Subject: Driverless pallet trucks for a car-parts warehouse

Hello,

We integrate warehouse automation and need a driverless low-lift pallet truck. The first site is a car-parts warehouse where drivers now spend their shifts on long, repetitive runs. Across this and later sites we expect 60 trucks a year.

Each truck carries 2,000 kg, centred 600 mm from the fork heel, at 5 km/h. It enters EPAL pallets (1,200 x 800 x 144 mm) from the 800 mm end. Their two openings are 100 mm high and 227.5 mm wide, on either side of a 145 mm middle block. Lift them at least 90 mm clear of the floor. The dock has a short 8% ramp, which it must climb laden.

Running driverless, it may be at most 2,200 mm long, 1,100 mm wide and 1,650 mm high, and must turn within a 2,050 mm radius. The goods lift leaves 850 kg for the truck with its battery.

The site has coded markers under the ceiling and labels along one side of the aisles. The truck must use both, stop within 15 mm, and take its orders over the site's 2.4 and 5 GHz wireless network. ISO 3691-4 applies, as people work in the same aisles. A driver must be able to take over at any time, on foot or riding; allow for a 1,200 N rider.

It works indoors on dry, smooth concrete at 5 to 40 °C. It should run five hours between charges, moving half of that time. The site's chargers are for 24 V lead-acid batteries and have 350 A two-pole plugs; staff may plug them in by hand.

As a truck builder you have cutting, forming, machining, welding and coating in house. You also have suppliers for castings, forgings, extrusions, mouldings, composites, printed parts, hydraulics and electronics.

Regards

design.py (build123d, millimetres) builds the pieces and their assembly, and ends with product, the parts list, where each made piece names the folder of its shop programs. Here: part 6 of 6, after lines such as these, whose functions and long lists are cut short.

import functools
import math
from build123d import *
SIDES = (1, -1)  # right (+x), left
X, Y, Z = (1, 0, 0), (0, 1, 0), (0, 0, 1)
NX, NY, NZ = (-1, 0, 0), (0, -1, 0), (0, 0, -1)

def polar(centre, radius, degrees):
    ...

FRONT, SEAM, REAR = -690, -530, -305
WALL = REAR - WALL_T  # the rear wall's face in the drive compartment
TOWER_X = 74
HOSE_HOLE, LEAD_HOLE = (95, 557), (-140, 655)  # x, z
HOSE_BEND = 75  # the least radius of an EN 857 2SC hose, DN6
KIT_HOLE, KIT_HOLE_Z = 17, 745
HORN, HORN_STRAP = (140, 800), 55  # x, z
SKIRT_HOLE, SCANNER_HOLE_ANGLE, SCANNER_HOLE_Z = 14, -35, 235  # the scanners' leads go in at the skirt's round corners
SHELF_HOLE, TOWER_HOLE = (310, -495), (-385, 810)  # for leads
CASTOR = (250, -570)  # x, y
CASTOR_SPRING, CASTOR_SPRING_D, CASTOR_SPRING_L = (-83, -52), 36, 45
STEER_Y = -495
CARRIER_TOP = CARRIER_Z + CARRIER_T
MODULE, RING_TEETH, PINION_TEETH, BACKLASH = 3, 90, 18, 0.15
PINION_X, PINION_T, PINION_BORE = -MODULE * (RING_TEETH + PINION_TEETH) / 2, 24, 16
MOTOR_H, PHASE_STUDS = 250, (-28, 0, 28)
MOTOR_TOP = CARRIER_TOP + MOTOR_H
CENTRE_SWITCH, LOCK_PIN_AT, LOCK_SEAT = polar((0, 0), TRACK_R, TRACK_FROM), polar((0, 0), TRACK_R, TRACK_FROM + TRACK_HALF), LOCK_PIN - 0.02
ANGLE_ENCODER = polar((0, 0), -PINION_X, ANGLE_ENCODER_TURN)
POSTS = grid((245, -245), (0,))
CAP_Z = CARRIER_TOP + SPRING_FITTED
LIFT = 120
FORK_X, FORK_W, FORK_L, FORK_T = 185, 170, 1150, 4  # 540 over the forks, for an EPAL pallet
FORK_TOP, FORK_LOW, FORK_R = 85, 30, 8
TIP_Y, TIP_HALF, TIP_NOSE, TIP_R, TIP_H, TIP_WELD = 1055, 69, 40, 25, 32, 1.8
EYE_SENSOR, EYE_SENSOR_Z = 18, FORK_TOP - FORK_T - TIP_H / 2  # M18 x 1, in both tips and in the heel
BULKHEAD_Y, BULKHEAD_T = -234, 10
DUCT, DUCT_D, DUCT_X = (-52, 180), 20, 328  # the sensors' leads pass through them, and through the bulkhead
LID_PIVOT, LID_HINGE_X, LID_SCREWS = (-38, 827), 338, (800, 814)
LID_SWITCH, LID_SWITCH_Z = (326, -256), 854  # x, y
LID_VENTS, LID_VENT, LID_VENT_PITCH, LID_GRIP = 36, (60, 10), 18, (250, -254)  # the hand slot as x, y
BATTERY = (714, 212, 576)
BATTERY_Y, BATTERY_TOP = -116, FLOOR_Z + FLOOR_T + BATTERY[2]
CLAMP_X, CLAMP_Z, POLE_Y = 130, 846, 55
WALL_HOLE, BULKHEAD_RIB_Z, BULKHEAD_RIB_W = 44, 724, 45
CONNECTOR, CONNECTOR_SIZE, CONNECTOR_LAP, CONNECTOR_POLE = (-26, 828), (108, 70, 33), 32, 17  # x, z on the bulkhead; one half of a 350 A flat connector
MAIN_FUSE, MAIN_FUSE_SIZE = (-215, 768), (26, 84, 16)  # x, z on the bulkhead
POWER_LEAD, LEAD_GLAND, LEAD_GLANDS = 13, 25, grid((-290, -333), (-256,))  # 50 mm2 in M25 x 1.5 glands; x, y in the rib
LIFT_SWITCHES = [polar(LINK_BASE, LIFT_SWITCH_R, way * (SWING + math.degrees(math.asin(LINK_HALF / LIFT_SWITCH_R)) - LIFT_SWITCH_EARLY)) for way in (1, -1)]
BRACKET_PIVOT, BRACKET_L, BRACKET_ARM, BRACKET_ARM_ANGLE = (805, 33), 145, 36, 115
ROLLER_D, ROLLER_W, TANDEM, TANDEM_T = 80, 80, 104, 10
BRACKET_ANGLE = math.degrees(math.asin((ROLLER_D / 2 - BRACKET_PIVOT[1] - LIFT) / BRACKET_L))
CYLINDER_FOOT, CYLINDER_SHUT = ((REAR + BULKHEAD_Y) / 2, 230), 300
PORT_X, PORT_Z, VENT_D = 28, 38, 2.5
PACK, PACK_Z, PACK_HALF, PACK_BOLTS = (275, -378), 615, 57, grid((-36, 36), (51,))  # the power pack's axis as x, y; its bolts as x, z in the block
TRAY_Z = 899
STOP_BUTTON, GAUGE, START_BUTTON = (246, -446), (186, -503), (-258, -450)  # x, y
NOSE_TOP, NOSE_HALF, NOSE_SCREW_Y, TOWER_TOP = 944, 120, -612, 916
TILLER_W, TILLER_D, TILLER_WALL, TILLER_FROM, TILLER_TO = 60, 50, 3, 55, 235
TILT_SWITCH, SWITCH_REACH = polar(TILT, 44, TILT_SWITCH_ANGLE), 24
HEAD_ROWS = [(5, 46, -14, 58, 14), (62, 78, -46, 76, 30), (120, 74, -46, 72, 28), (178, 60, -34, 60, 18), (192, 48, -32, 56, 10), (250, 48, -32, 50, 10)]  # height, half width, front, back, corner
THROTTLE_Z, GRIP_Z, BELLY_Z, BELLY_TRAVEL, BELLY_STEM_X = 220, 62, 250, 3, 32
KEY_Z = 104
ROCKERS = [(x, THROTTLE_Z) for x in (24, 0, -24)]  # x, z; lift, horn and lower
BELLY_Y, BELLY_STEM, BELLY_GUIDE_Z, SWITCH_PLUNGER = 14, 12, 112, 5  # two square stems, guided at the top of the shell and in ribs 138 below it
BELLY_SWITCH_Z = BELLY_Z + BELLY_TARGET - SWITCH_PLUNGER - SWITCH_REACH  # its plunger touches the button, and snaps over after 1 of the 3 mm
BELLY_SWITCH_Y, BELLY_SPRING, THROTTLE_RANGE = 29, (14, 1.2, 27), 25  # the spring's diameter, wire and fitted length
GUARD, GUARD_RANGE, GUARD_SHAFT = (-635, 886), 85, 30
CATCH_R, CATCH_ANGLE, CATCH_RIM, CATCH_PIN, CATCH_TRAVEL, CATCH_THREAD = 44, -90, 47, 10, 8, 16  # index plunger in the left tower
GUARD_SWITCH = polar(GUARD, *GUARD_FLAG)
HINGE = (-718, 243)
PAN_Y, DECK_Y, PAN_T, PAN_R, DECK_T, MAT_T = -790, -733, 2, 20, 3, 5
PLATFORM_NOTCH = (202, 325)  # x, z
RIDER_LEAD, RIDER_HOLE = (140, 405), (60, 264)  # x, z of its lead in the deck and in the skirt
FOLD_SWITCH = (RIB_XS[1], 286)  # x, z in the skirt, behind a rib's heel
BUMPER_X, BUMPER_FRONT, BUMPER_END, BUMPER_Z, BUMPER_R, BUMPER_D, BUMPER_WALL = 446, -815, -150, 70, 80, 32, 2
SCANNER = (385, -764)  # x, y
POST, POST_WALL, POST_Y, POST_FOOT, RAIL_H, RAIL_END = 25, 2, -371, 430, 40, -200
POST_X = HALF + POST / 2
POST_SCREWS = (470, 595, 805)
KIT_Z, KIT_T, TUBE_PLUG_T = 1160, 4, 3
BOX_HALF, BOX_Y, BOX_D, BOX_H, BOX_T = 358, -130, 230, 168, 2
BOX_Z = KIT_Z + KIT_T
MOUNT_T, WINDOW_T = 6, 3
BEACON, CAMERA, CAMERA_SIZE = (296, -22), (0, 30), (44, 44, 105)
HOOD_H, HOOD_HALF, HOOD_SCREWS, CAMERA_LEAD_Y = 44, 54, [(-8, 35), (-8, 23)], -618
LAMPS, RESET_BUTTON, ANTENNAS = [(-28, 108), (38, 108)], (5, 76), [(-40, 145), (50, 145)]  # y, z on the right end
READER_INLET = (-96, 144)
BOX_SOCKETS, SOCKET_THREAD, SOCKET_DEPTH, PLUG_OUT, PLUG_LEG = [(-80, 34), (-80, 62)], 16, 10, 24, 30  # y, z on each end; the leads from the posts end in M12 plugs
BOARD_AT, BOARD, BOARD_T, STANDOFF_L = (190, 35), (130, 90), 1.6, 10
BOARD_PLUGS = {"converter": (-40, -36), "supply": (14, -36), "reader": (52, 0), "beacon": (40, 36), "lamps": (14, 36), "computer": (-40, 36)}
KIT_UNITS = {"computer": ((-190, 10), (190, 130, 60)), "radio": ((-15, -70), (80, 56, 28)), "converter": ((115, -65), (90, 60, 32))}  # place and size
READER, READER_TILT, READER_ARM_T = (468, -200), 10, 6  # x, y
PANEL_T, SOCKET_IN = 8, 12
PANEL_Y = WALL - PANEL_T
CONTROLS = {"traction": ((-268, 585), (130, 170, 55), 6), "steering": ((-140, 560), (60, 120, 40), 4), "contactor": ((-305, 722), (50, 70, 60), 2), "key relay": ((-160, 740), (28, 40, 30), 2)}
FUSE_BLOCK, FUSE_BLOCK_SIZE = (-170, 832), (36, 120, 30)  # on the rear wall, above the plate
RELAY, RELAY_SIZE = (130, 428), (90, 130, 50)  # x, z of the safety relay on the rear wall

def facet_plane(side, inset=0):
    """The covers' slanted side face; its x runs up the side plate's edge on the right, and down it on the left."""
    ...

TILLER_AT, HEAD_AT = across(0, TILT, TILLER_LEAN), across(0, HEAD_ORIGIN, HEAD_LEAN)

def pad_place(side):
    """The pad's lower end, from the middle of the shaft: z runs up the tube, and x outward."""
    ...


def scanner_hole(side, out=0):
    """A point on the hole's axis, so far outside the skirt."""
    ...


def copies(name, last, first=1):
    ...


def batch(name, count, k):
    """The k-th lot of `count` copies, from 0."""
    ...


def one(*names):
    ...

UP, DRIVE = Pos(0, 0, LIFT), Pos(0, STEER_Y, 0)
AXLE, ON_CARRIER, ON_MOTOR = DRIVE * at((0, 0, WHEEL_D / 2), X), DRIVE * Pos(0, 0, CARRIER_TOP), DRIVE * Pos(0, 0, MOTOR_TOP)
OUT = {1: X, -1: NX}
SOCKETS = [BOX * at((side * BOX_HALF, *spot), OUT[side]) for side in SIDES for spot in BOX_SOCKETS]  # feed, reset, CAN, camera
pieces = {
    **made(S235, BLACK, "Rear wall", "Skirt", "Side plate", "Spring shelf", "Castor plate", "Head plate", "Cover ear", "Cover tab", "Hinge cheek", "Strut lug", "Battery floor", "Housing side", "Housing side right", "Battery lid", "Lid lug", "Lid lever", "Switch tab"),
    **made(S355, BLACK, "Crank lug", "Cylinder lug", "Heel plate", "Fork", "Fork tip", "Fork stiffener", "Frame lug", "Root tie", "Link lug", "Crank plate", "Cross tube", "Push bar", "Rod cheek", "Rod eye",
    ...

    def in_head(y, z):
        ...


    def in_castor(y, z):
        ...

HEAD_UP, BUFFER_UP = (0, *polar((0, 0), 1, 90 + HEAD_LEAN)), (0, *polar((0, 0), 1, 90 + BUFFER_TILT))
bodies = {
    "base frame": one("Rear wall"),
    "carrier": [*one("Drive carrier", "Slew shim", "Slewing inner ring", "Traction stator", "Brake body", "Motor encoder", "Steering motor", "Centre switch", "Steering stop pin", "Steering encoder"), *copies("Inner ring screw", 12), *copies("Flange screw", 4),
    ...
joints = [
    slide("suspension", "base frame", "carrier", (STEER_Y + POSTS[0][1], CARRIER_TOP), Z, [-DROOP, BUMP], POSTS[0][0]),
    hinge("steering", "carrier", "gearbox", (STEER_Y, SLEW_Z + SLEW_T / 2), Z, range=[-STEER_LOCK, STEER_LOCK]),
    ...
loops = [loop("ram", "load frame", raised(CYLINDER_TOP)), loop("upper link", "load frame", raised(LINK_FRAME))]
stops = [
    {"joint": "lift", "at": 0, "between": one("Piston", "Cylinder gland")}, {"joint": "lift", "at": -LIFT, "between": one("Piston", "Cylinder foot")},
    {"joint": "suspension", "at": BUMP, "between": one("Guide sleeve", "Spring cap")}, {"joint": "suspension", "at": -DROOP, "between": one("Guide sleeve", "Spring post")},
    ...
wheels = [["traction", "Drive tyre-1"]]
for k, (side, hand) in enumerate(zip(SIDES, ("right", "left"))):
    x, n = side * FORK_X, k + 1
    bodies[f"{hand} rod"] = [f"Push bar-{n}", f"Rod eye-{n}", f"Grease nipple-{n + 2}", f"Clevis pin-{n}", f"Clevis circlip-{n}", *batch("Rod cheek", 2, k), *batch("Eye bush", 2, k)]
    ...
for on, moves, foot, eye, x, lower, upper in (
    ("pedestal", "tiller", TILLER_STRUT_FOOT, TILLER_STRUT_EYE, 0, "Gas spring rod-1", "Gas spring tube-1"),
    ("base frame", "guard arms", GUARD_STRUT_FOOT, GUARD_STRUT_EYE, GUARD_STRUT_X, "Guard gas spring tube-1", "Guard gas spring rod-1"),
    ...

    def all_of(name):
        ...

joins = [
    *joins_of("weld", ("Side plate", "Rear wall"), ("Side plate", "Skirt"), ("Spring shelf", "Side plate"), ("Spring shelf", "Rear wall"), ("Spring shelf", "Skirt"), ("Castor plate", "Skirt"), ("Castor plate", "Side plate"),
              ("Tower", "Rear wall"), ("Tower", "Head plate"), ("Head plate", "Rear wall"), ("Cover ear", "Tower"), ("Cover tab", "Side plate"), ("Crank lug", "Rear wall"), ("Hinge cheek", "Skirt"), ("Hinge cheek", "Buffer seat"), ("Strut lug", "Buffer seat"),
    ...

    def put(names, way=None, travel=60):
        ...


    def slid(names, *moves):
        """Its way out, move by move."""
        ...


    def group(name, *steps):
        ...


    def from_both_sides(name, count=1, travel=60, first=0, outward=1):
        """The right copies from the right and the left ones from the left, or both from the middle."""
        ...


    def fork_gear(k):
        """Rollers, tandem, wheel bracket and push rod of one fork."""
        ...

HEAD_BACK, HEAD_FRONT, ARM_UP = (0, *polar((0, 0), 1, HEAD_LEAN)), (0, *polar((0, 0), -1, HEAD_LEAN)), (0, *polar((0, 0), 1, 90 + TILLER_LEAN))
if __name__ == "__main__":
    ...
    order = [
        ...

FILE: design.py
        group("gearbox", put(one("Gearbox housing", "Gearbox input", "Gearbox layshaft", "Gearbox output")), put(one("Drive rim", "Drive tyre"), NX, 160), put(copies("Wheel screw", 5), NX, 100),
              put("Ring gear-1", Z), put(one("Slewing outer ring", "Slewing inner ring"), Z), put(copies("Outer ring screw", 12), Z, 80), put("Slew shim-1", Z)),
        put("@gearbox", NZ, 330), put(copies("Inner ring screw", 12), Z, 300),
        group("traction motor", put(one("Traction stator", "Traction rotor")), put(one("Brake body", "Brake disc"), Z, 80), put(copies("Brake screw", 3), Z, 80), put("Motor encoder-1", Z), put(copies("Encoder screw", 2), Z)),
        slid("@traction motor", (0, 0, 53), (0, -70, 0), (0, -20, 30), (0, -250, 0)),
        *(slid([f"Flange screw-{n}" for n in pair], (0, 0, 280), (side * 40, 0, 0), (0, -350, 0)) for side, pair in zip(SIDES, ((1, 4), (2, 3)))),
        slid(one("Steering encoder", "Measuring pinion"), (0, 0, 65), (0, -200, 0)), put(copies("Steering encoder screw", 2), Z),
        # horn and switches
        put(copies("Wall bush", 2), Y), put("Horn-1", NY, 300), put("Strap screw-1", NY), put(["Limit switch-1", "Limit switch-4"], NX, 14), put("Limit switch-2", X, 14),
        # lift
        group("piston and ram", put("Ram-1"), put("Piston-1", NZ), put("Sealing washer-1", NZ), put("Piston screw-1", NZ), put("Piston seal-1", NZ)),
        group("lift cylinder", put("Cylinder foot-1"), put("Cylinder barrel-1", Z), put("Elbow-1", X), put("@piston and ram", Z, 100), put("Cylinder gland-1", Z, 250), put("Wiper-1", Z, 220)),
        put("@lift cylinder", Y, 100), put("Clevis pin-3", NX, 85), put("Clevis circlip-3", X, 15),
        group("upper link", put("Link arm-2"), put(all_of("Link hub"), X), put("Link arm-1", X)),
        put("@upper link", Y, 200), slid("Pivot pin-1", (-170, 0, 0), (0, -350, 0)), put("Hub roll pin-1", Z),
        *fork_gear(0), *fork_gear(1),
        group("crank", put("Cross tube-1"), *from_both_sides("Crank plate"), *from_both_sides("Crank bush", 2), *from_both_sides("Rod bush")),
        group("load frame", put("Heel plate-1"), put("@fork 1", NZ, 200), put("@fork 2", NZ, 200), put(all_of("Frame lug"), NY, 100), put("Battery floor-1", NY, 240), put("Bulkhead-1", NY),
              put([*all_of("Link lug"), *copies("Cylinder lug", 4, 3), "Bulkhead rib-1", "Switch tab-1"], NY), put("Housing side right-1", X), put("Housing side-1", NX), *from_both_sides("Pivot bush", first=2),
              put("Rating plate-1", X), put(all_of("Plate stud"), X), slid(copies("Tip sensor", 2), (0, -10, 0), (0, 0, -80)), put("Pallet sensor-1", NY, 300),
              put([*copies("Lead gland", 2), "Limit switch-3"], NZ), put(one("Battery connector", "Main fuse"), NY), put([*copies("Connector screw", 2), *copies("Holder screw", 2)], NY),
              put("@fork gear 1", NZ, 120), put("@fork gear 2", NZ, 120), put("Bracket pin-2", X, 180), put("Bracket pin-1", X, 180), put(copies("Bracket circlip", 2), NX, 15),
              put("@crank", NY, 300), *(slid(rings, (0, 0, 12), (0, -250, 0)) for rings in (copies("Crank sleeve", 4), copies("Crank shim", 8, 5))),
              *from_both_sides("Crank frame pin", travel=250), *from_both_sides("Crank circlip", travel=15, first=2, outward=-1),
              *from_both_sides("Clevis pin", travel=85, outward=-1), *from_both_sides("Clevis circlip", travel=15), *from_both_sides("Access cap")),
        put("@load frame", Y, 150), put(copies("Crank shim", 4), NZ, 100), *from_both_sides("Crank base pin", travel=92, outward=-1), *from_both_sides("Crank circlip", travel=15),
        slid("Pivot pin-2", (170, 0, 0), (0, -32, 0), (0, 0, 300)), put("Hub roll pin-2", Z, 280), put("Clevis pin-4", NX, 85), put("Clevis circlip-4", X, 15),
        put(one("Battery tray", "Battery cells"), Z, 700), put(copies("Battery clamp", 2), Z, 100), put(copies("Clamp bolt", 2), Y), slid("Battery plug-1", (40, 0, 0), (0, 0, 150)),
        group("battery lid", put("Battery lid-1"), put([*all_of("Lid lug"), "Lid lever-1"], NZ), put(copies("Lid bracket", 2), NZ), *from_both_sides("Lid pivot screw", outward=-1),
              put(one("Lid gas spring tube", "Lid gas spring rod"), X), put("Lid eye screw-2", X), put("Lid eye screw-1", X), put("Lid bracket-3", NX)),
        put("@battery lid", Z, 120), put(copies("Lid screw", 4), Y), slid(copies("Bulkhead screw", 2), (0, -26, 0), (LID_GRIP[0] - LID_HINGE_X, 0, 0), (0, 0, 150)),
        # guard shaft
        group("guard lever", put("Guard lever-1"), put("Lever hub-1", NX), put(["Guard gas spring tube-1", "Guard gas spring rod-1"], NX), put("Eye screw-2", NX)),
        group("guard catch", put("Guard catch-1"), put("Lever hub-2", X)),
        slid("@guard lever", (-20, 0, 0), (0, -250, 0)), put("@guard catch", NY, 150), put("Guard shaft-1", X, 260), put(copies("Guard roll pin", 6, 5), Z), put("Anchor screw-1", NX, 40),
        # top cover and tiller
        group("tiller bearing", put("Tiller housing-1"), put(one("Spindle bearing outer ring", "Spindle bearing inner ring"), NZ), put(["Spindle bearing outer ring-2", "Spindle bearing inner ring-2"], Z)),
        put("@tiller bearing", Z), put(copies("Housing screw", 4), Z, 80),

        group("dashboard", put("Top cover-1"), put(one("Stop collar", "Start button", "Battery gauge"), Z, 100), put("Stop button-1", Z, 100), put([*copies("Panel nut", 2), "Ring nut-1"], NZ)),
        put("@dashboard", Z, 180), put(copies("Cover washer", 6, 5), Z), put(copies("Cover screw", 6, 5), Z),
        group("tiller arm", put("Tiller arm-1"), put(all_of("Head nut"), ARM_UP), *from_both_sides("Tiller cheek")),
        group("yoke", put("Yoke base-1"), put("Tiller spindle-1", NZ), put("Yoke lug-1", Z), put(all_of("Yoke cheek"), Z), put("Swivel pin-1", Z), *from_both_sides("Yoke bush"), put("Tilt switch-1", NX, 90), put(one("Gas spring tube", "Gas spring rod"), Z, 100), put("Eye screw-1", NX, 80),
              put("@tiller arm", ARM_UP, 220), *from_both_sides("Tilt screw"), *from_both_sides("Stop pin"), put("Eye roll pin-1", X, 80)),
        put("Wave washer-1", Z), put("Friction ring-1", Z), put("@yoke", Z, 120), put("Spindle circlip-1", NZ, 40), slid(one("Tiller sensor", "Tiller sensor rotor"), (0, 0, -35), (0, -300, 0)), slid(copies("Ear screw", 2), (0, 0, -50), (0, -300, 0)),
        put("Pedestal cover right-1", X, 80), put("Pedestal cover left-1", NX, 80), *from_both_sides("Pedestal screw", 2),
        group("throttle", put(one("Throttle sensor", "Throttle shaft")), put("Throttle wing right-1", X), put("Throttle wing left-1", NX), put(copies("Wing screw", 2), HEAD_BACK),
              *from_both_sides("Grip dowel", 2, 90), put("Grip-1", X), put("Grip bar-1", NX, 90), put("Grip-2", NX, 90)),
        group("front shell", put("Head front shell-1"), put(one("Key switch", "Key"), HEAD_FRONT), put("Key nut-1", HEAD_BACK)),
        group("tiller head", put("Head rear shell-1"), put(all_of("Rocker switch"), HEAD_BACK), slid(one("Belly switch", "Belly switch plunger"), Vector(HEAD_UP) * -66, Vector(HEAD_FRONT) * 80), put("@throttle", HEAD_FRONT, 80),
              put(copies("Grip washer", 2), HEAD_BACK), put(copies("Grip screw", 2), HEAD_BACK, 100),
              put("Belly spring-1", HEAD_UP), put("Belly button-1", HEAD_UP, 190), put(copies("Stem screw", 2), HEAD_FRONT), put("@front shell", HEAD_FRONT, 80), put(copies("Shell screw", 4), HEAD_BACK, 100)),
        put("@tiller head", ARM_UP, 100), *from_both_sides("Head screw"),
        # the power pack goes in and comes out at the front, under the top cover
        group("power pack", put(one("Pump block", "Pump motor", "Oil tank")), put(batch("Pack screw", 4, 0), Z, 150), put(batch("Pack screw", 4, 1), NZ, 150)),
        slid("@power pack", (0, -45, 5), (-115, 0, 0), (0, -116, 0), (0, 0, -18), (0, -260, 0)), put(copies("Pack bolt", 2), NY, 300),
        # automation kit, wired while the front is open
        group("enclosure", put("Enclosure body-1"), put("Enclosure panel-1", X), put("Enclosure end-1", NX), *(slid(batch("Enclosure nut", 2, k), (0, 0, -4), (side * 40, 0, 0), (0, 0, 60)) for k, side in enumerate(SIDES)),
              put("Grommet-1", X), *(put([f"{use} socket-{n}", f"{use} plug-{n}"], way) for use, n, way in (("Feed", 1, X), ("Signal", 1, X), ("Signal", 2, NX), ("Data", 1, NX))), *from_both_sides("Socket nut", 2, outward=-1)),
        group("electronics", put("Mounting plate-1"), put([*one("Computer", "Radio", "Converter", "Ceiling camera"), *copies("Standoff", 4)], Z), put(copies("Unit screw", 8), Z, 120), put("Distribution board-1", Z, 100), put(copies("Board screw", 4), Z)),
        group("enclosure lid", put("Enclosure lid-1"), put("Camera window-1", Z), put(one("Beacon base", "Beacon lens"), Z), put(copies("Beacon screw", 2), NZ)),
        group("kit", put("Kit beam-1"), put("Kit shelf-1", Z), put("@enclosure", Z), put("@electronics", Z, 200), put(copies("Mounting screw", 4), Z, 200),
              put([*copies("Status lamp", 2), *copies("Antenna", 2), "Reset button-1"], X), slid(copies("Panel nut", 7, 3), (-45, 0, 0), (0, 0, 150)),
              put("@enclosure lid", Z), put(copies("Enclosure screw", 4), Z), put("Reader arm-1", X), put(copies("Arm screw", 2), Z, 20), put(all_of("Arm nut"), NZ), put("Code reader-1", NZ), put(copies("Reader screw", 2), Z)),
        *(group(f"post {n}", put(f"Kit rail-{n}"), put(f"Rail nut-{2 * n - 1}", NY), put(f"Rail nut-{2 * n}", Y), put(f"Kit post-{n}", NY), put(f"Rail cap-{n}", Y), put(f"Post bush-{n}", Z)) for n in (1, 2)),
        put("@post 1", X), put("@post 2", NX), *from_both_sides("Post screw", 3), *from_both_sides("Post cap", 3), *from_both_sides("Cable bush", travel=12, outward=-1), put("@kit", Z, 600), put(copies("Shelf screw", 4), Z, 20),
        *(put(f"Skirt bush-{k + 1}", scanner_hole(side, 1) - scanner_hole(side)) for k, side in enumerate(SIDES)), put("Skirt bush-3", NY),
        # front covers and guard arms
        put("Drive cover-1", NY, 250), put(copies("Cover washer", 2), NY), put(copies("Cover screw", 2), NY),
        *(put(f"Cover {piece}-{n}", facet_plane(side).z_dir) for n, side in zip((3, 4), SIDES) for piece in ("washer", "screw")),
        group("front camera", put("Camera hood-1"), put("Front camera-1", NZ), *from_both_sides("Hood screw", 2)),
        put(one("Catch body", "Catch plunger"), NX), put("Nose-1", NY, 300), put("@front camera", Z), put(copies("Nose screw", 2), Z),
        *(step for n, side, hand in ((1, 1, "right"), (2, -1, "left")) for step in (
            group(f"{hand} guard", put(f"Guard arm {hand}-1"), put(f"Guard pad-{n}", -Plane(pad_place(side)).z_dir, 360), put(batch("Pad screw", 2, n - 1), Plane(pad_place(side)).x_dir)),
            put(f"@{hand} guard", OUT[side], 120))),
        put(copies("Guard roll pin", 4), Z),
        # platform
        put(copies("Disc spring stack", 2), BUFFER_UP), put(copies("Buffer plunger", 2), BUFFER_UP, 80), put(copies("Buffer circlip", 2), Vector(BUFFER_UP) * -1, 15),
        group("platform", put("Platform pan-1"), put(all_of("Platform rib"), Y, 100), put(all_of("Striker bar"), NY), put(["Rib bush-1", "Rib bush-2"], X), put(["Rib bush-3", "Rib bush-4"], NX),
              put(one("Platform gas spring tube", "Platform gas spring rod"), Y, 120), put("Platform roll pin-1", X, 70), put("Platform deck-1", Y), put(copies("Deck screw", 4), Y), put(one("Platform mat", "Rider mat"), Y)),
        put("@platform", NY, 200), put("Hinge shaft-1", X, 400), *from_both_sides("Hinge keeper"), *from_both_sides("Keeper bolt", 2), put("Platform eye screw-1", NX, 30),
        # bumper and scanners
        group("bumper", put("Bumper tube-1"), put("Bumper apron-1", Z), put(all_of("Bumper tab"), Z), put(all_of("Roof nut"), NZ), put(all_of("Tube cap"), Y), put(copies("Corner scanner", 2), Z), put(copies("Apron screw", 4), NZ), put(copies("Scanner roof", 2), Z, 100), put(copies("Roof screw", 4), Z)),
        put("@bumper", NZ, 200), *from_both_sides("Bumper bolt", 4),
    ]



    def lead(d, finish, *route, bend=0):
        """A cable through corners, each rounded to over three diameters or to its bend radius; a name sets the body that carries those after it."""
        body, spots = "base frame", []
        for item in route:
            if isinstance(item, str):
                body = item
            else:
                spots.append((body, Vector(item)))
        runs = [(b - a).normalized() for (_, a), (_, b) in zip(spots, spots[1:])]
        through = [(*spots[0], runs[0])]
        for (body, spot), before, after in zip(spots[1:], runs, runs[1:]):
            reach = max(max(3.3 * d, bend) * math.tan(math.radians(before.get_angle(after)) / 2), 1)
            through += [(body, spot - before * reach, before), (body, spot + after * reach, after)]
        return {"d": d, "finish": finish, "through": [[body, list(spot), list(way)] for body, spot, way in [*through, (*spots[-1], runs[-1])]]}

    def stud(name, k):
        (x, z), size, studs = CONTROLS[name]
        return Vector(x, PANEL_Y - size[2] - 10, z + size[1] * ((k + 0.5) / studs - 0.5))

    def branch(k):
        """The k-th stud of the fuse block, from the left."""
        return Vector(FUSE_BLOCK[0] + FUSE_BLOCK_SIZE[1] * (k - 2.5) / 6, WALL - FUSE_BLOCK_SIZE[2] - 10, FUSE_BLOCK[1])

    def socket(name, up, y):
        """From y, straight into a controller's socket."""
        (x, z), size, _ = CONTROLS[name]
        return [(x + size[0] / 2 - SOCKET_IN, depth, z + up) for depth in (y, PANEL_Y - size[2] - 10)]

    def in_towers(x, k):
        """The k-th signal lead, side by side with the others through the towers."""
        return (x, TOWER_HOLE[0] - 4 + 3.8 * k, TOWER_HOLE[1] + 5 + 3.8 * k)

    def to_traction(k):
        """From the towers down to the traction controller."""
        return [in_towers(-130, k), (-185 - 6 * k, -440, 815 + 3.8 * k), (-185 - 6 * k, -450, 690), *socket("traction", 30 + 6 * k, -450)]

    def up_the_post(side, y, z, x, place):
        """Into a post, past its upper screw, out at its top, along the shelf and into the plug at that place; y, z and x place it in the bundle."""
        past, (near, end) = POST_Y + math.copysign(7.2, y), on(place, (-PLUG_LEG - 12, 0, PLUG_OUT), (-PLUG_LEG, 0, PLUG_OUT))
        on_shelf = [(side * (POST_X - z), along, BOX_Z + 14 - y) for along in (POST_Y + y, near.Y - 44 + y)]
        return [(side * x, POST_Y + y, KIT_HOLE_Z + z), (side * x, past, POST_SCREWS[2] - 12), (side * x, past, POST_SCREWS[2] + 20), (side * (POST_X - z), POST_Y + y, KIT_Z - 30), *on_shelf, near, end]

    def from_socket(place):
        """Into the enclosure."""
        return on(place, (0, 0, -SOCKET_DEPTH), (0, 0, -SOCKET_DEPTH - 26))

    def to_relay(k, y, *from_x):
        """The k-th lead from the middle of the safety relay's socket; it runs in at y, and along the rear wall if it comes from an x."""
        x, z = RELAY[0] + RELAY_SIZE[0] / 2 - SOCKET_IN, RELAY[1] + 5 * k
        return [*((start, y, z) for start in from_x), (x, y, z), (x, WALL - RELAY_SIZE[2] - 10, z)]

    def from_scanner(side, k):
        """Up behind its roof, in at the skirt's corner and up through the spring shelf."""
        x, y = SHELF_HOLE
        outside = [(side * (SCANNER[0] - 6), SCANNER[1] + 30, 100), (side * (SCANNER[0] - 18), FRONT + 12, 100), scanner_hole(side, 24)]
        return [*outside, scanner_hole(side, -30), (side * x, y, SCANNER_HOLE_Z), (side * x, y, 370), *to_relay(k, BEHIND_MOTOR, side * x)]

    def from_tip(side):
        """Back along the fork, in the duct over its outer stiffener, to behind the heel plate."""
        route = [(0, FORK_L - 46, EYE_SENSOR_Z), (0, TIP_Y + 22, EYE_SENSOR_Z), (73, TIP_Y + 4, 76), (73, 70, 76), (61, 40, 76), (61, 12, 64), (61, -19, 64), (61, -19, DUCT[1])]
        return [(side * (FORK_X + x), y, z) for x, y, z in route]

    def hanging_bow(k, x, y):
        """The k-th lead from the load frame, which comes along the bulkhead at x, y and hangs in a bow to the hose's hole."""
        hole_x, hole_z = HOSE_HOLE[0] + 13, HOSE_HOLE[1] - 5 + 5 * k
        carried = on(UP, (x, y, hole_z - LIFT / 2), (x - 30, -262, hole_z - LIFT / 2))
        return [*carried, "base frame", (hole_x + 45, -280, hole_z - 40), (hole_x, -280, hole_z), (hole_x, BEHIND_MOTOR - 5 * k, hole_z), *to_relay(6 - k, BEHIND_MOTOR - 5 * k)]

    def from_load_frame(k, *route):
        """The k-th sensor lead: through the ribs under the battery floor, and through the bulkhead."""
        x, y, z = DUCT_X + 6 * (1 - k), DUCT[0] + 5 * (1 - k), DUCT[1]
        return ["load frame", *on(UP, *route, (route[-1][0], y, z), (x, y, z), (x, BULKHEAD_Y - 8, z)), *hanging_bow(k, x, BULKHEAD_Y - 8)]

    def from_rider_mat():
        """Down inside the platform, and along its hinge, where it twists, to the skirt."""
        (x, z), (hole_x, hole_z), beside = RIDER_LEAD, RIDER_HOLE, polar(HINGE, 22, 135)
        return ["platform", (x, DECK_Y - DECK_T, z), (x, DECK_Y - 20, z), (x, DECK_Y - 20, PLATFORM_NOTCH[1]), (x, *beside), "base frame", (hole_x, *beside), (hole_x, FRONT - 14, hole_z), (hole_x, FRONT + 32, hole_z), *to_relay(-2, FRONT + 32, hole_x)]

    def battery_loop(k):
        """From its gland, a power lead hangs in a U between the frames and rises to the hole in the rear wall."""
        (x, y), hole_x, low = LEAD_GLANDS[k], LEAD_HOLE[0] - 8 + 16 * k, 480 - 30 * k
        return [(x, y, BULKHEAD_RIB_Z + LIFT - 40), "base frame", (x, y, low), (hole_x, y, low), (hole_x, y, LEAD_HOLE[1]), (hole_x, -400 - 20 * k, LEAD_HOLE[1])]

    def hose_route():
        """Up from the cylinder's elbow, aslant through the rear wall, and in one sweep into the pump block."""
        (x, z), outlet = HOSE_HOLE, (PACK[0] - 75, PACK[1] - 20, PACK_Z + 30)
        to_wall = PORT[1] - (REAR + WALL) / 2
        return ["cylinder", PORT, (*PORT[:2], 345), "base frame", (x, PORT[1], 420), (x, PORT[1], z - to_wall), (x, *outlet[1:]), outlet]

    def in_box(x, y, z):
        return Vector(x, BOX_Y + y, BOX_Z + z)

    def from_reader(y):
        """A loop under the shelf, then up the enclosure's corner."""
        inlet, z = READER_INLET
        return [(READER[0] - 43, READER[1] - 12 + y, BOX_Z - 78), (392, -300 + y, BOX_Z - 80), (402, -262 + y, BOX_Z + 12), (360 + y, -270 + y, BOX_Z + 22), (358 + y, -272 + y, BOX_Z + 100),
                in_box(BOX_HALF + 30 - 1.5 * y, inlet + y, z), in_box(300, inlet + y, z)]

    def to_board(plug, height):
        x, y, _ = Vector(BOARD_AT) + BOARD_PLUGS[plug]
        return [in_box(x, y, z) for z in (height, BOX_T + MOUNT_T + STANDOFF_L + BOARD_T)]

    def to_unit(name, height, dx=0, dy=0, socket=True):
        """Down onto a unit in the enclosure."""
        (x, y), size = KIT_UNITS[name]
        return [in_box(x + size[0] / 2 - SOCKET_IN + dx, y + dy, z) for z in (height, BOX_T + MOUNT_T + size[2] + 10 * socket)]

    def on(place, *points):
        return [(place * Pos(point)).position for point in points]

    PLUS, MINUS, PHASE, SIGNAL = "red rubber", "black rubber", "orange rubber", "grey rubber"
    PAIR = ((PLUS, 0.7), (MINUS, -0.7))
    BEHIND_MOTOR, CONTACT_Y = -396, BULKHEAD_Y - CONNECTOR_SIZE[2] / 2
    POLES = [(side * (BATTERY[0] / 2 - 41), BATTERY_Y - POLE_Y, BATTERY_TOP + 10) for side in SIDES]  # plus, minus
    PLUS_Z, MINUS_Z = (CONNECTOR[1] - side * CONNECTOR_POLE for side in SIDES)
    PLUG_END, SOCKET_END = (CONNECTOR[0] + side * (CONNECTOR_SIZE[0] - CONNECTOR_LAP / 2) for side in SIDES)
    FUSE_STUDS = [(MAIN_FUSE[0] + side * MAIN_FUSE_SIZE[1] / 4, BULKHEAD_Y - MAIN_FUSE_SIZE[2] - 10, MAIN_FUSE[1]) for side in SIDES]
    PUMP_STUDS = [(PACK[0] - 70, PACK[1] + y, PACK_Z + 175) for y in (-16, 16)]
    PORT, HEAD_PLUG = (PORT_X + 24, CYLINDER_FOOT[0], CYLINDER_FOOT[1] + PORT_Z + 26), THROTTLE_Z - 15

    # Rails; none is tied to the frame
    #   24 V power, 250 A: battery > 350 A plug and connector > 250 A fuse, all under the lid > loop between the frames > main contactor > traction controller (50 mm2).
    #     The controller draws at most 210 A from it, and holds the truck to a creep while the pump runs.
    #   24 V steering, 30 A: traction controller's B+ stud > 40 A fuse > steering controller > B- stud (6 mm2).
    #   24 V control, 4 A: contactor's live stud > 5 A fuse > key switch in the tiller harness > both controllers' logic, safety relay, scanners, switches, key relay's coil.
    #   24 V kit, 3 A: contactor's live stud > 7.5 A fuse > key relay > right post > distribution board > reader, beacon, lamps, converter. With the key off, nothing draws.
    #   Charging: the lid is raised and the battery's plug goes into the lead of an outside charger, which has its own fuse; the truck is then dead.
    #   12 V, 3 A: converter > computer > radio and ceiling camera.   5 V, 1 A: the controllers and the computer feed their own sensors.
    # Drivers and inputs
    #   traction motor, 115 A rated and 270 A peak: 300 A traction controller, three phase cables (35 mm2); its brake and its encoder's pulse output: the same controller, a lead each.
    #   pump motor, 150 A: traction controller's pump output, two cables; lowering valve and horn: its coil outputs, a lead each.
    #   steering motor, 25 A peak: steering controller, two cables; its encoder, the centre switch and the tiller sensor: the same controller.
    #     The centre switch sees steel to one side of straight ahead and the track to the other, so homing always turns toward the centre.
    #   throttle, belly switch, tilt switch, rockers and key: tiller harness; both lift switches, start button and gauge: traction controller.
    #   safety relay, a lead each: stop button (two channels), both scanners (OSSD pair, field choice and data), both tip sensors, pallet sensor, rider mat (four wires), fold, guard and lid switches, reset button,
    #     the motor encoder's sine and cosine, and the steering encoder (two channels). It picks the scanners' fields from these two, and takes a broken lead as a fault.
    #     Its two contacts in series feed the contactor's coil by a lead of their own; the brake is fed behind the contactor, so it closes when that drops.
    #     Its lead to the traction controller carries its supply, the key's mode, CAN and a second cut-off, the controller's enable.
    #     It allows neither lift nor travel with the lid open, and no travel with the platform down and empty; driverless travel only with platform and guards stowed, and forks first only at 0.3 m/s.
    #   reader: board for its supply, computer for its data; cameras: computer; computer: CAN lead in the left post; antennas: radio, a coaxial lead each.
    #   The four leads in the posts (feed, reset button, CAN, front camera) end in M12 plugs at the enclosure.
    # Signal leads and the kit's feed have two or more cores, drawn as one sheath that ends at one terminal, and their ties are left out
    cables = [
        lead(POWER_LEAD, PLUS, "load frame", *on(UP, POLES[0], (270, POLES[0][1], PLUS_Z), (175, CONTACT_Y, PLUS_Z), (PLUG_END, CONTACT_Y, PLUS_Z))),
        lead(POWER_LEAD, MINUS, "load frame", *on(UP, POLES[1], (-270, -160, 816), (230, -160, 830), (230, CONTACT_Y, MINUS_Z), (PLUG_END, CONTACT_Y, MINUS_Z))),
        lead(POWER_LEAD, PLUS, "load frame", *on(UP, (SOCKET_END, CONTACT_Y, PLUS_Z), (SOCKET_END - 30, CONTACT_Y, PLUS_Z), FUSE_STUDS[0])),
        lead(POWER_LEAD, PLUS, "load frame", *on(UP, FUSE_STUDS[1], (*LEAD_GLANDS[0], MAIN_FUSE[1])), *battery_loop(0), (-250, -412, 725), stud("contactor", 1)),
        lead(POWER_LEAD, MINUS, "load frame", *on(UP, (SOCKET_END, CONTACT_Y, MINUS_Z), (*LEAD_GLANDS[1], MINUS_Z)), *battery_loop(1), (-232, -420, 650), stud("traction", 4)),
        lead(POWER_LEAD, PLUS, stud("contactor", 0), stud("traction", 5)),
        *(lead(11, PHASE, stud("traction", k), (-268, STEER_Y + y, stud("traction", k).Z + 12), "carrier", (-210, STEER_Y + y, MOTOR_TOP + 2), (-96, STEER_Y + y, MOTOR_TOP + 2)) for k, y in enumerate(PHASE_STUDS)),
        lead(10, MINUS, stud("traction", 3), (-245, -440, 640), (-235, -425, 795), (-130, -386, 795), (130, -386, 795), PUMP_STUDS[0]),
        lead(10, PLUS, stud("contactor", 0), (-268, -425, 730), (-255, -385, 804), (-130, -373, 804), (130, -373, 804), PUMP_STUDS[1]),
        lead(5, PLUS, stud("contactor", 1), (-268, -394, 780), branch(0)),
        lead(5, PLUS, stud("traction", 5), (-204, -392, 700), (-198, -368, 770), branch(1)),
        lead(5, PLUS, branch(2), (-184, -364, 760), (-172, -412, 680), stud("steering", 3)),
        lead(5, MINUS, stud("traction", 4), (-232, -400, 700), (-176, -376, 790), branch(3)),
        lead(4, PLUS, branch(4), (-126, -362, 770), (-118, -430, 700), *socket("traction", -14, -430)),
        lead(4, PLUS, branch(5), (-132, -372, 770), stud("key relay", 0)),
        lead(4, SIGNAL, (-160, -340, 720), (-160, -340, 700), (-226, -425, 690), *socket("traction", 48, -425)),  # key relay's coil
        lead(5, MINUS, stud("traction", 4), (-236, -412, 642), (-186, -416, 642), stud("steering", 2)),
        *(lead(5, PHASE, stud("steering", k), (-140, -410, 515 + 30 * k), "carrier", (PINION_X, -435, 500 + 20 * k), (PINION_X, STEER_Y + 38, 500 + 20 * k)) for k in (0, 1)),
        lead(4, SIGNAL, "carrier", (PINION_X, STEER_Y + 26, 556), (PINION_X, -445, 556), "base frame", *socket("steering", -2, -410)),  # steering motor's encoder
        lead(4, SIGNAL, "carrier", (0, STEER_Y + CENTRE_SWITCH[1], CARRIER_TOP + 24), (0, STEER_Y + CENTRE_SWITCH[1], 400), (-104, -590, 420), "base frame", (-104, -425, 470), *socket("steering", -26, -415)),  # centre switch
        lead(4, SIGNAL, (-32, STEER_Y, 864), (-54, STEER_Y, 864), in_towers(-50, -4), in_towers(-104, -4), *socket("steering", 26, -415)),  # tiller sensor
        lead(4, SIGNAL, *socket("steering", 10, -420)[::-1], *socket("traction", -20, -420)),  # CAN
        lead(4, SIGNAL, "carrier", (-45, STEER_Y + 45, 620), (-70, -428, 620), "base frame", *socket("traction", -2, -432)),  # brake
        lead(4, SIGNAL, "carrier", (-20.5, STEER_Y + 20.5, 650), (-60, -436, 650), "base frame", *socket("traction", 4, -440)),  # motor encoder's pulses
        lead(4, SIGNAL, "carrier", (29, STEER_Y, 650), (104, STEER_Y, 650), "base frame", (112, -412, 540), *to_relay(-6, -412, 112)),  # its sine and cosine
        lead(4, SIGNAL, "carrier", *on(ON_CARRIER * Pos(*ANGLE_ENCODER), (0, 29, 26), (0, 60, 26)), "base frame", *to_relay(-7, -440)),  # steering encoder
        lead(4, SIGNAL, (-TOWER_X - 30, *LIFT_SWITCHES[0]), (-TOWER_X - 46, *LIFT_SWITCHES[0]), (-TOWER_X - 46, -450, 726), *socket("traction", -8, -452)),
        lead(4, SIGNAL, (TOWER_X + 30, *LIFT_SWITCHES[1]), (TOWER_X + 46, *LIFT_SWITCHES[1]), (TOWER_X + 46, -370, 598), (-80, BEHIND_MOTOR, 606), *socket("traction", 10, -446)),
        lead(4, SIGNAL, (-TOWER_X - 30, *GUARD_SWITCH), (-TOWER_X - 50, *GUARD_SWITCH), (-TOWER_X - 50, GUARD_SWITCH[0], 800), (-94, BEHIND_MOTOR, 700), *to_relay(1, BEHIND_MOTOR, -94)),
        lead(4, SIGNAL, (FOLD_SWITCH[0], FRONT + 30, FOLD_SWITCH[1]), (FOLD_SWITCH[0], FRONT + 46, FOLD_SWITCH[1]), (163, FRONT + 46, FOLD_SWITCH[1]), *to_relay(-5, FRONT + 46)),
        lead(4, SIGNAL, *from_load_frame(0, *from_tip(1))),
        lead(4, SIGNAL, *from_load_frame(1, (0, -46, EYE_SENSOR_Z), (0, -64, EYE_SENSOR_Z))),  # pallet sensor
        lead(4, SIGNAL, *from_load_frame(2, *from_tip(-1))),
        lead(4, SIGNAL, "load frame", *on(UP, (*LID_SWITCH, LID_SWITCH_Z - 24)), *hanging_bow(-1, *LID_SWITCH)),  # lid switch
        lead(4, MINUS, *from_rider_mat()),
        lead(4, SIGNAL, (PACK[0] + 22, PACK[1] - 88, PACK_Z + 47), (PACK[0] + 22, PACK[1] - 88, 760), (160, -450, 780), in_towers(120, -2), *to_traction(-2)),  # lowering valve
        lead(4, SIGNAL, (*GAUGE, TRAY_Z - 45), (*GAUGE, 812), in_towers(126, -1), *to_traction(-1)),
        lead(4, SIGNAL, (HORN[0], WALL - 13, HORN[1] - HORN_STRAP + 26), (HORN[0], WALL - 13, 822), in_towers(HORN[0], 1), *to_traction(1)),
        lead(5, SIGNAL, (*STOP_BUTTON, TRAY_Z - 42), (*STOP_BUTTON, 830), (163, STOP_BUTTON[1], 730), *to_relay(3, STOP_BUTTON[1])),
        lead(4, SIGNAL, (-305, -355, 757), (-305, -355, 780), (-324, BEHIND_MOTOR, 780), *to_relay(-1, BEHIND_MOTOR, -324)),  # contactor's coil
        lead(5, SIGNAL, *socket("traction", -40, -408)[::-1], (-215, -408, 480), *to_relay(0, BEHIND_MOTOR, -215)),  # the safety relay's supply, enable and CAN
        lead(4, SIGNAL, (*START_BUTTON, TRAY_Z - 40), (*START_BUTTON, 700), *socket("traction", -30, -456)),
        lead(7, MINUS, "tiller", *on(HEAD_AT, (0, 0, HEAD_PLUG), (0, 0, 150), (-12, 16, 80)), *on(TILLER_AT, (-16, -8, TILLER_TO - 10), (-18, -8, TILLER_FROM - 10)),
             "pedestal", (-19, -410, 984), (-17, -450, 984), (0, STEER_Y, 984), "base frame", (0, STEER_Y, 815), in_towers(-20, 2.3), *to_traction(2.3)),  # tiller harness
        lead(3, SIGNAL, "tiller", *on(HEAD_AT, (0, HEAD_ROWS[1][2] + 30, KEY_Z), (0, -4, KEY_Z), (5.5, -5, 170), (5.5, -5, HEAD_PLUG))),
        *(lead(1.3, colour, "tiller", *on(HEAD_AT, (x + 3 * dx, 41, z - 2.4), (x + 3 * dx, 41, 182), (x / 4.3 + dx, 4.4, 182), (x / 4.3 + dx, 4.4, HEAD_PLUG))) for x, z in ROCKERS for colour, dx in PAIR),
        lead(2.5, SIGNAL, "tiller", *on(HEAD_AT, (0, BELLY_SWITCH_Y, BELLY_SWITCH_Z - 24), (0, BELLY_SWITCH_Y, 188), (0, 6.4, 188), (0, 6.4, HEAD_PLUG))),
        lead(4, SIGNAL, "pedestal", (-12, TILT_SWITCH[0], TILT_SWITCH[1] + 6), (-12, TILT_SWITCH[0], 1016), "tiller", *on(TILLER_AT, (-11, -15, TILLER_FROM - 5), (-11, -15, TILLER_TO - 10)),
             *on(HEAD_AT, (-6, 13, 90), (-5.5, -5, 165), (-5.5, -5, HEAD_PLUG))),  # tilt switch
        lead(6, MINUS, stud("key relay", 1), in_towers(-150, 3.4), in_towers(130, 3.9), (230, POST_Y, 834), (341, POST_Y + 3.2, 834), (341, POST_Y + 3.2, KIT_HOLE_Z), *up_the_post(1, 3.2, 0, POST_X + 5, SOCKETS[0])),
        lead(6, MINUS, *from_socket(SOCKETS[0]), in_box(310, -25, 60), *to_board("supply", 60)),
        lead(5, MINUS, *from_scanner(1, -4)),
        lead(5, MINUS, *from_scanner(-1, -3)),
        lead(4, MINUS, *to_relay(2, -440, 344)[::-1], (344, -440, 520), (344, POST_Y - 3.2, KIT_HOLE_Z - 2), *up_the_post(1, -3.2, -2, POST_X + 5, SOCKETS[1])),  # reset button, two cores
        lead(4, MINUS, *from_socket(SOCKETS[1]), in_box(290, *RESET_BUTTON), in_box(BOX_HALF - 40, *RESET_BUTTON)),
        lead(5, MINUS, *socket("traction", -46, -415)[::-1], (-250, -420, 495), (-344, -405, 495), (-344, POST_Y + 3.2, KIT_HOLE_Z - 2), *up_the_post(-1, 3.2, -2, POST_X + 5, SOCKETS[2])),  # CAN
        lead(5, MINUS, *from_socket(SOCKETS[2]), in_box(-305, -30, 100), *to_unit("computer", 100, -168, -20, False)),
        lead(3.5, MINUS, (0, CAMERA_LEAD_Y, NOSE_TOP + HOOD_H - 26), (0, CAMERA_LEAD_Y, 925), (-45, -606, 886), (-45, -560, 866), (-45, -540, 795), in_towers(-40, -3), in_towers(-130, -3), (-335, -395, 790), (-345, POST_Y - 1, KIT_HOLE_Z + 3.5),
             *up_the_post(-1, -1, 3.5, POST_X - 1, SOCKETS[3])),  # front camera
        lead(3.5, MINUS, *from_socket(SOCKETS[3]), in_box(-312, 0, 96), *to_unit("computer", 96, -168, 10, False)),
        lead(6, MINUS, *from_reader(3.2), *to_board("reader", 130)),
        lead(6, MINUS, *from_reader(-3.2), in_box(-60, -60, 144), *to_unit("computer", 135, -24, -36, False)),
        lead(4, SIGNAL, in_box(*BEACON, BOX_H + BOX_T + 10), in_box(*BEACON, 146), *to_board("beacon", 146)),
        *(lead(4, SIGNAL, in_box(BOX_HALF - 40, y, z), in_box(290, y, z), *to_board("lamps", 90 + y / 6)) for y, z in LAMPS),  # two cores each
        *(lead(3, MINUS, in_box(BOX_HALF - 20, y, z), in_box(318, y, z), in_box(270, y, 120), in_box(90, -30 + dy, 120), *to_unit("radio", 120, -28, dy)) for (y, z), dy in zip(ANTENNAS, (-14, 14))),
        lead(5, MINUS, *to_board("converter", 66)[::-1], *to_unit("converter", 66, 0, 0, False)),
        lead(5, MINUS, *to_unit("converter", 95, -66, 0, False)[::-1], *to_unit("computer", 95, 0, -36, False)),
        lead(4, SIGNAL, *to_unit("radio", 88)[::-1], *to_unit("computer", 88, 0, -52, False)),
        lead(4, SIGNAL, in_box(CAMERA[0] - CAMERA_SIZE[0] / 2, CAMERA[1], 92), *to_unit("computer", 92, 0, 20, False)),
        lead(4, SIGNAL, *to_board("computer", 90)[::-1], *to_unit("computer", 90, 0, 52, False)),
        lead(13, MINUS, *hose_route(), bend=HOSE_BEND),  # hydraulic hose DN6, 400 bar
    ]
    # Worked with 2,000 kg at 600 from the heel, 400 N from a hand and 1,200 N from a rider
    #   lift: 23.8 kN at the ram, 121 bar, or 142 with friction, 42 mm/s; the fork tips follow the heel within 1 mm; 4.3 kN on each roller.
    #   load frame at the start of a lift: battery floor 40 MPa, bulkhead 60, forks 115, fork roots and heel plate 150, and 175 at the pins' holes.
    #   suspension at a pull of 3 kN: 130 MPa in the posts, 2.7 MPa on the bushes, 0.8 kN of friction against 3.9 to 5.9 kN of spring.
    #   gas springs against weight, N m: tiller down 9.7 to 5.4; guard arms up 14 to 7.6; platform up 17 to 6.4, and down 32 to 38 with a force rise of 1.3;
    #   battery lid shut 4.8 to 8.5, and 9 to 6.1 at 35 degrees, where it stands open under the kit's beam while the forks are raised.
    #   The platform's gas spring is 268 long under a rider and solid at 235. A hand on a guard pad's end puts 5 kN on the catch's pin, 64 MPa.
    #   A hand on a grip puts 140 MPa in the grip bar and 17 MPa in the grip.
    #   The battery is watered and charged under its raised lid; it lifts out by its ears once the lid and the shelf with the enclosure (four plugs, four screws) are off.

    def forks_at(height):
        """The tandems stay flat on the floor while their brackets swing."""
        tandem = BRACKET_ANGLE - math.degrees(math.asin((ROLLER_D / 2 - BRACKET_PIVOT[1] - height) / BRACKET_L))
        return {"move": {"lift": height - LIFT, "right tandem": tandem, "left tandem": tandem}, "seconds": 0.2, "steady": True}

    product = {
        "name": "Autonomous pallet truck",
        "yearly": 60,
        "pieces": pieces,
        "bodies": bodies,
        "joins": joins,
        "joints": joints,
        "loops": loops,
        "stops": stops,
        "couples": [
            {"follows": "steering pinion", "drive": "steering", "ratio": -RING_TEETH / PINION_TEETH, "between": one("Steering pinion", "Ring gear")},
            {"follows": "measuring pinion", "drive": "steering", "ratio": -RING_TEETH / PINION_TEETH, "between": one("Measuring pinion", "Ring gear")},
            {"follows": "layshaft", "drive": "traction", "ratio": 6, "between": one("Gearbox layshaft", "Gearbox output"), "unit": True},
            {"follows": "traction rotor", "drive": "layshaft", "ratio": -4, "between": one("Gearbox input", "Gearbox layshaft"), "unit": True},
        ],
        "followers": [{"joint": "belly switch", "between": one("Belly switch plunger", "Belly button"), "toward": 1}],
        "springs": [
            *({"copy": f"Suspension spring-{k + 1}", "from": ["carrier", [x, STEER_Y + y, CARRIER_TOP]], "to": ["base frame", [x, STEER_Y + y, CAP_Z]]} for k, (x, y) in enumerate(POSTS)),
            *({"copy": f"Castor spring-{n}", "from": [f"{hand} castor", [side * CASTOR[0], *in_castor(*CASTOR_SPRING)]], "to": [f"{hand} castor rocker", [side * CASTOR[0], *in_castor(*polar(CASTOR_SPRING, CASTOR_SPRING_L, 0))]]}
              for n, side, hand in ((1, 1, "right"), (2, -1, "left"))),
            {"copy": "Belly spring-1", "from": ["tiller", [0, *in_head(BELLY_Y, BELLY_Z - 1)]], "to": ["belly button", [0, *in_head(BELLY_Y, BELLY_Z - 1 + BELLY_SPRING[2])]]},
        ],
        "rolls": {"along": list(Y), "wheels": wheels, "driven_by": "traction"},

        "drives": [
            {"joint": "traction", "by": one("Traction stator", "Traction rotor"), "rated": 170, "peak": 400, "speed": 690, "brake": True, "with": "steering"},  # 7.6 N m x 24; 5 km/h
            {"joint": "steering", "by": one("Steering motor", "Steering output"), "rated": 120, "peak": 240, "speed": 70},  # 26 N m x 5
            {"joint": "lift", "by": one("Cylinder barrel", "Ram"), "rated": 28400, "peak": 31400, "speed": 42, "brake": True},  # 50 bore at 145 and 160 bar; the check valve holds it
        ],
        "tools": [{"on": f"Fork-{k + 1}", "at": [side * FORK_X, 600, FORK_TOP + LIFT], "payload_kg": 1000} for k, side in enumerate(SIDES)],
        "carries": [{"on": all_of("Fork"), "newtons": 19620}],
        "cables": cables,
        "order": order,
        "show": [
            *(forks_at(height) for height in range(LIFT - 20, -1, -20)),
            {"move": {"traction": -450}, "seconds": 1.4},
            *(forks_at(height) for height in range(20, LIFT + 1, 20)),
            {"move": {"traction": 0}, "seconds": 1.4},
            {"move": {"steering": 90, "guard catch": CATCH_TRAVEL}, "seconds": 0.8},
            {"move": {"steering": 0, "platform": 90, "guard arms": GUARD_RANGE, "tiller tilt": 50}, "seconds": 1.4},
            {"move": {"tiller swivel": 35, "steering": 35, "guard catch": 0}, "seconds": 0.8},
        ],
        "spec": {"grams": 700000, "volts": 24, "size": [2 * BUMPER_X + BUMPER_D, FORK_L - BUMPER_FRONT + BUMPER_D / 2, 1485], "loads": [{"in": "Cylinder barrel-1", "bar": 180}]},
    }
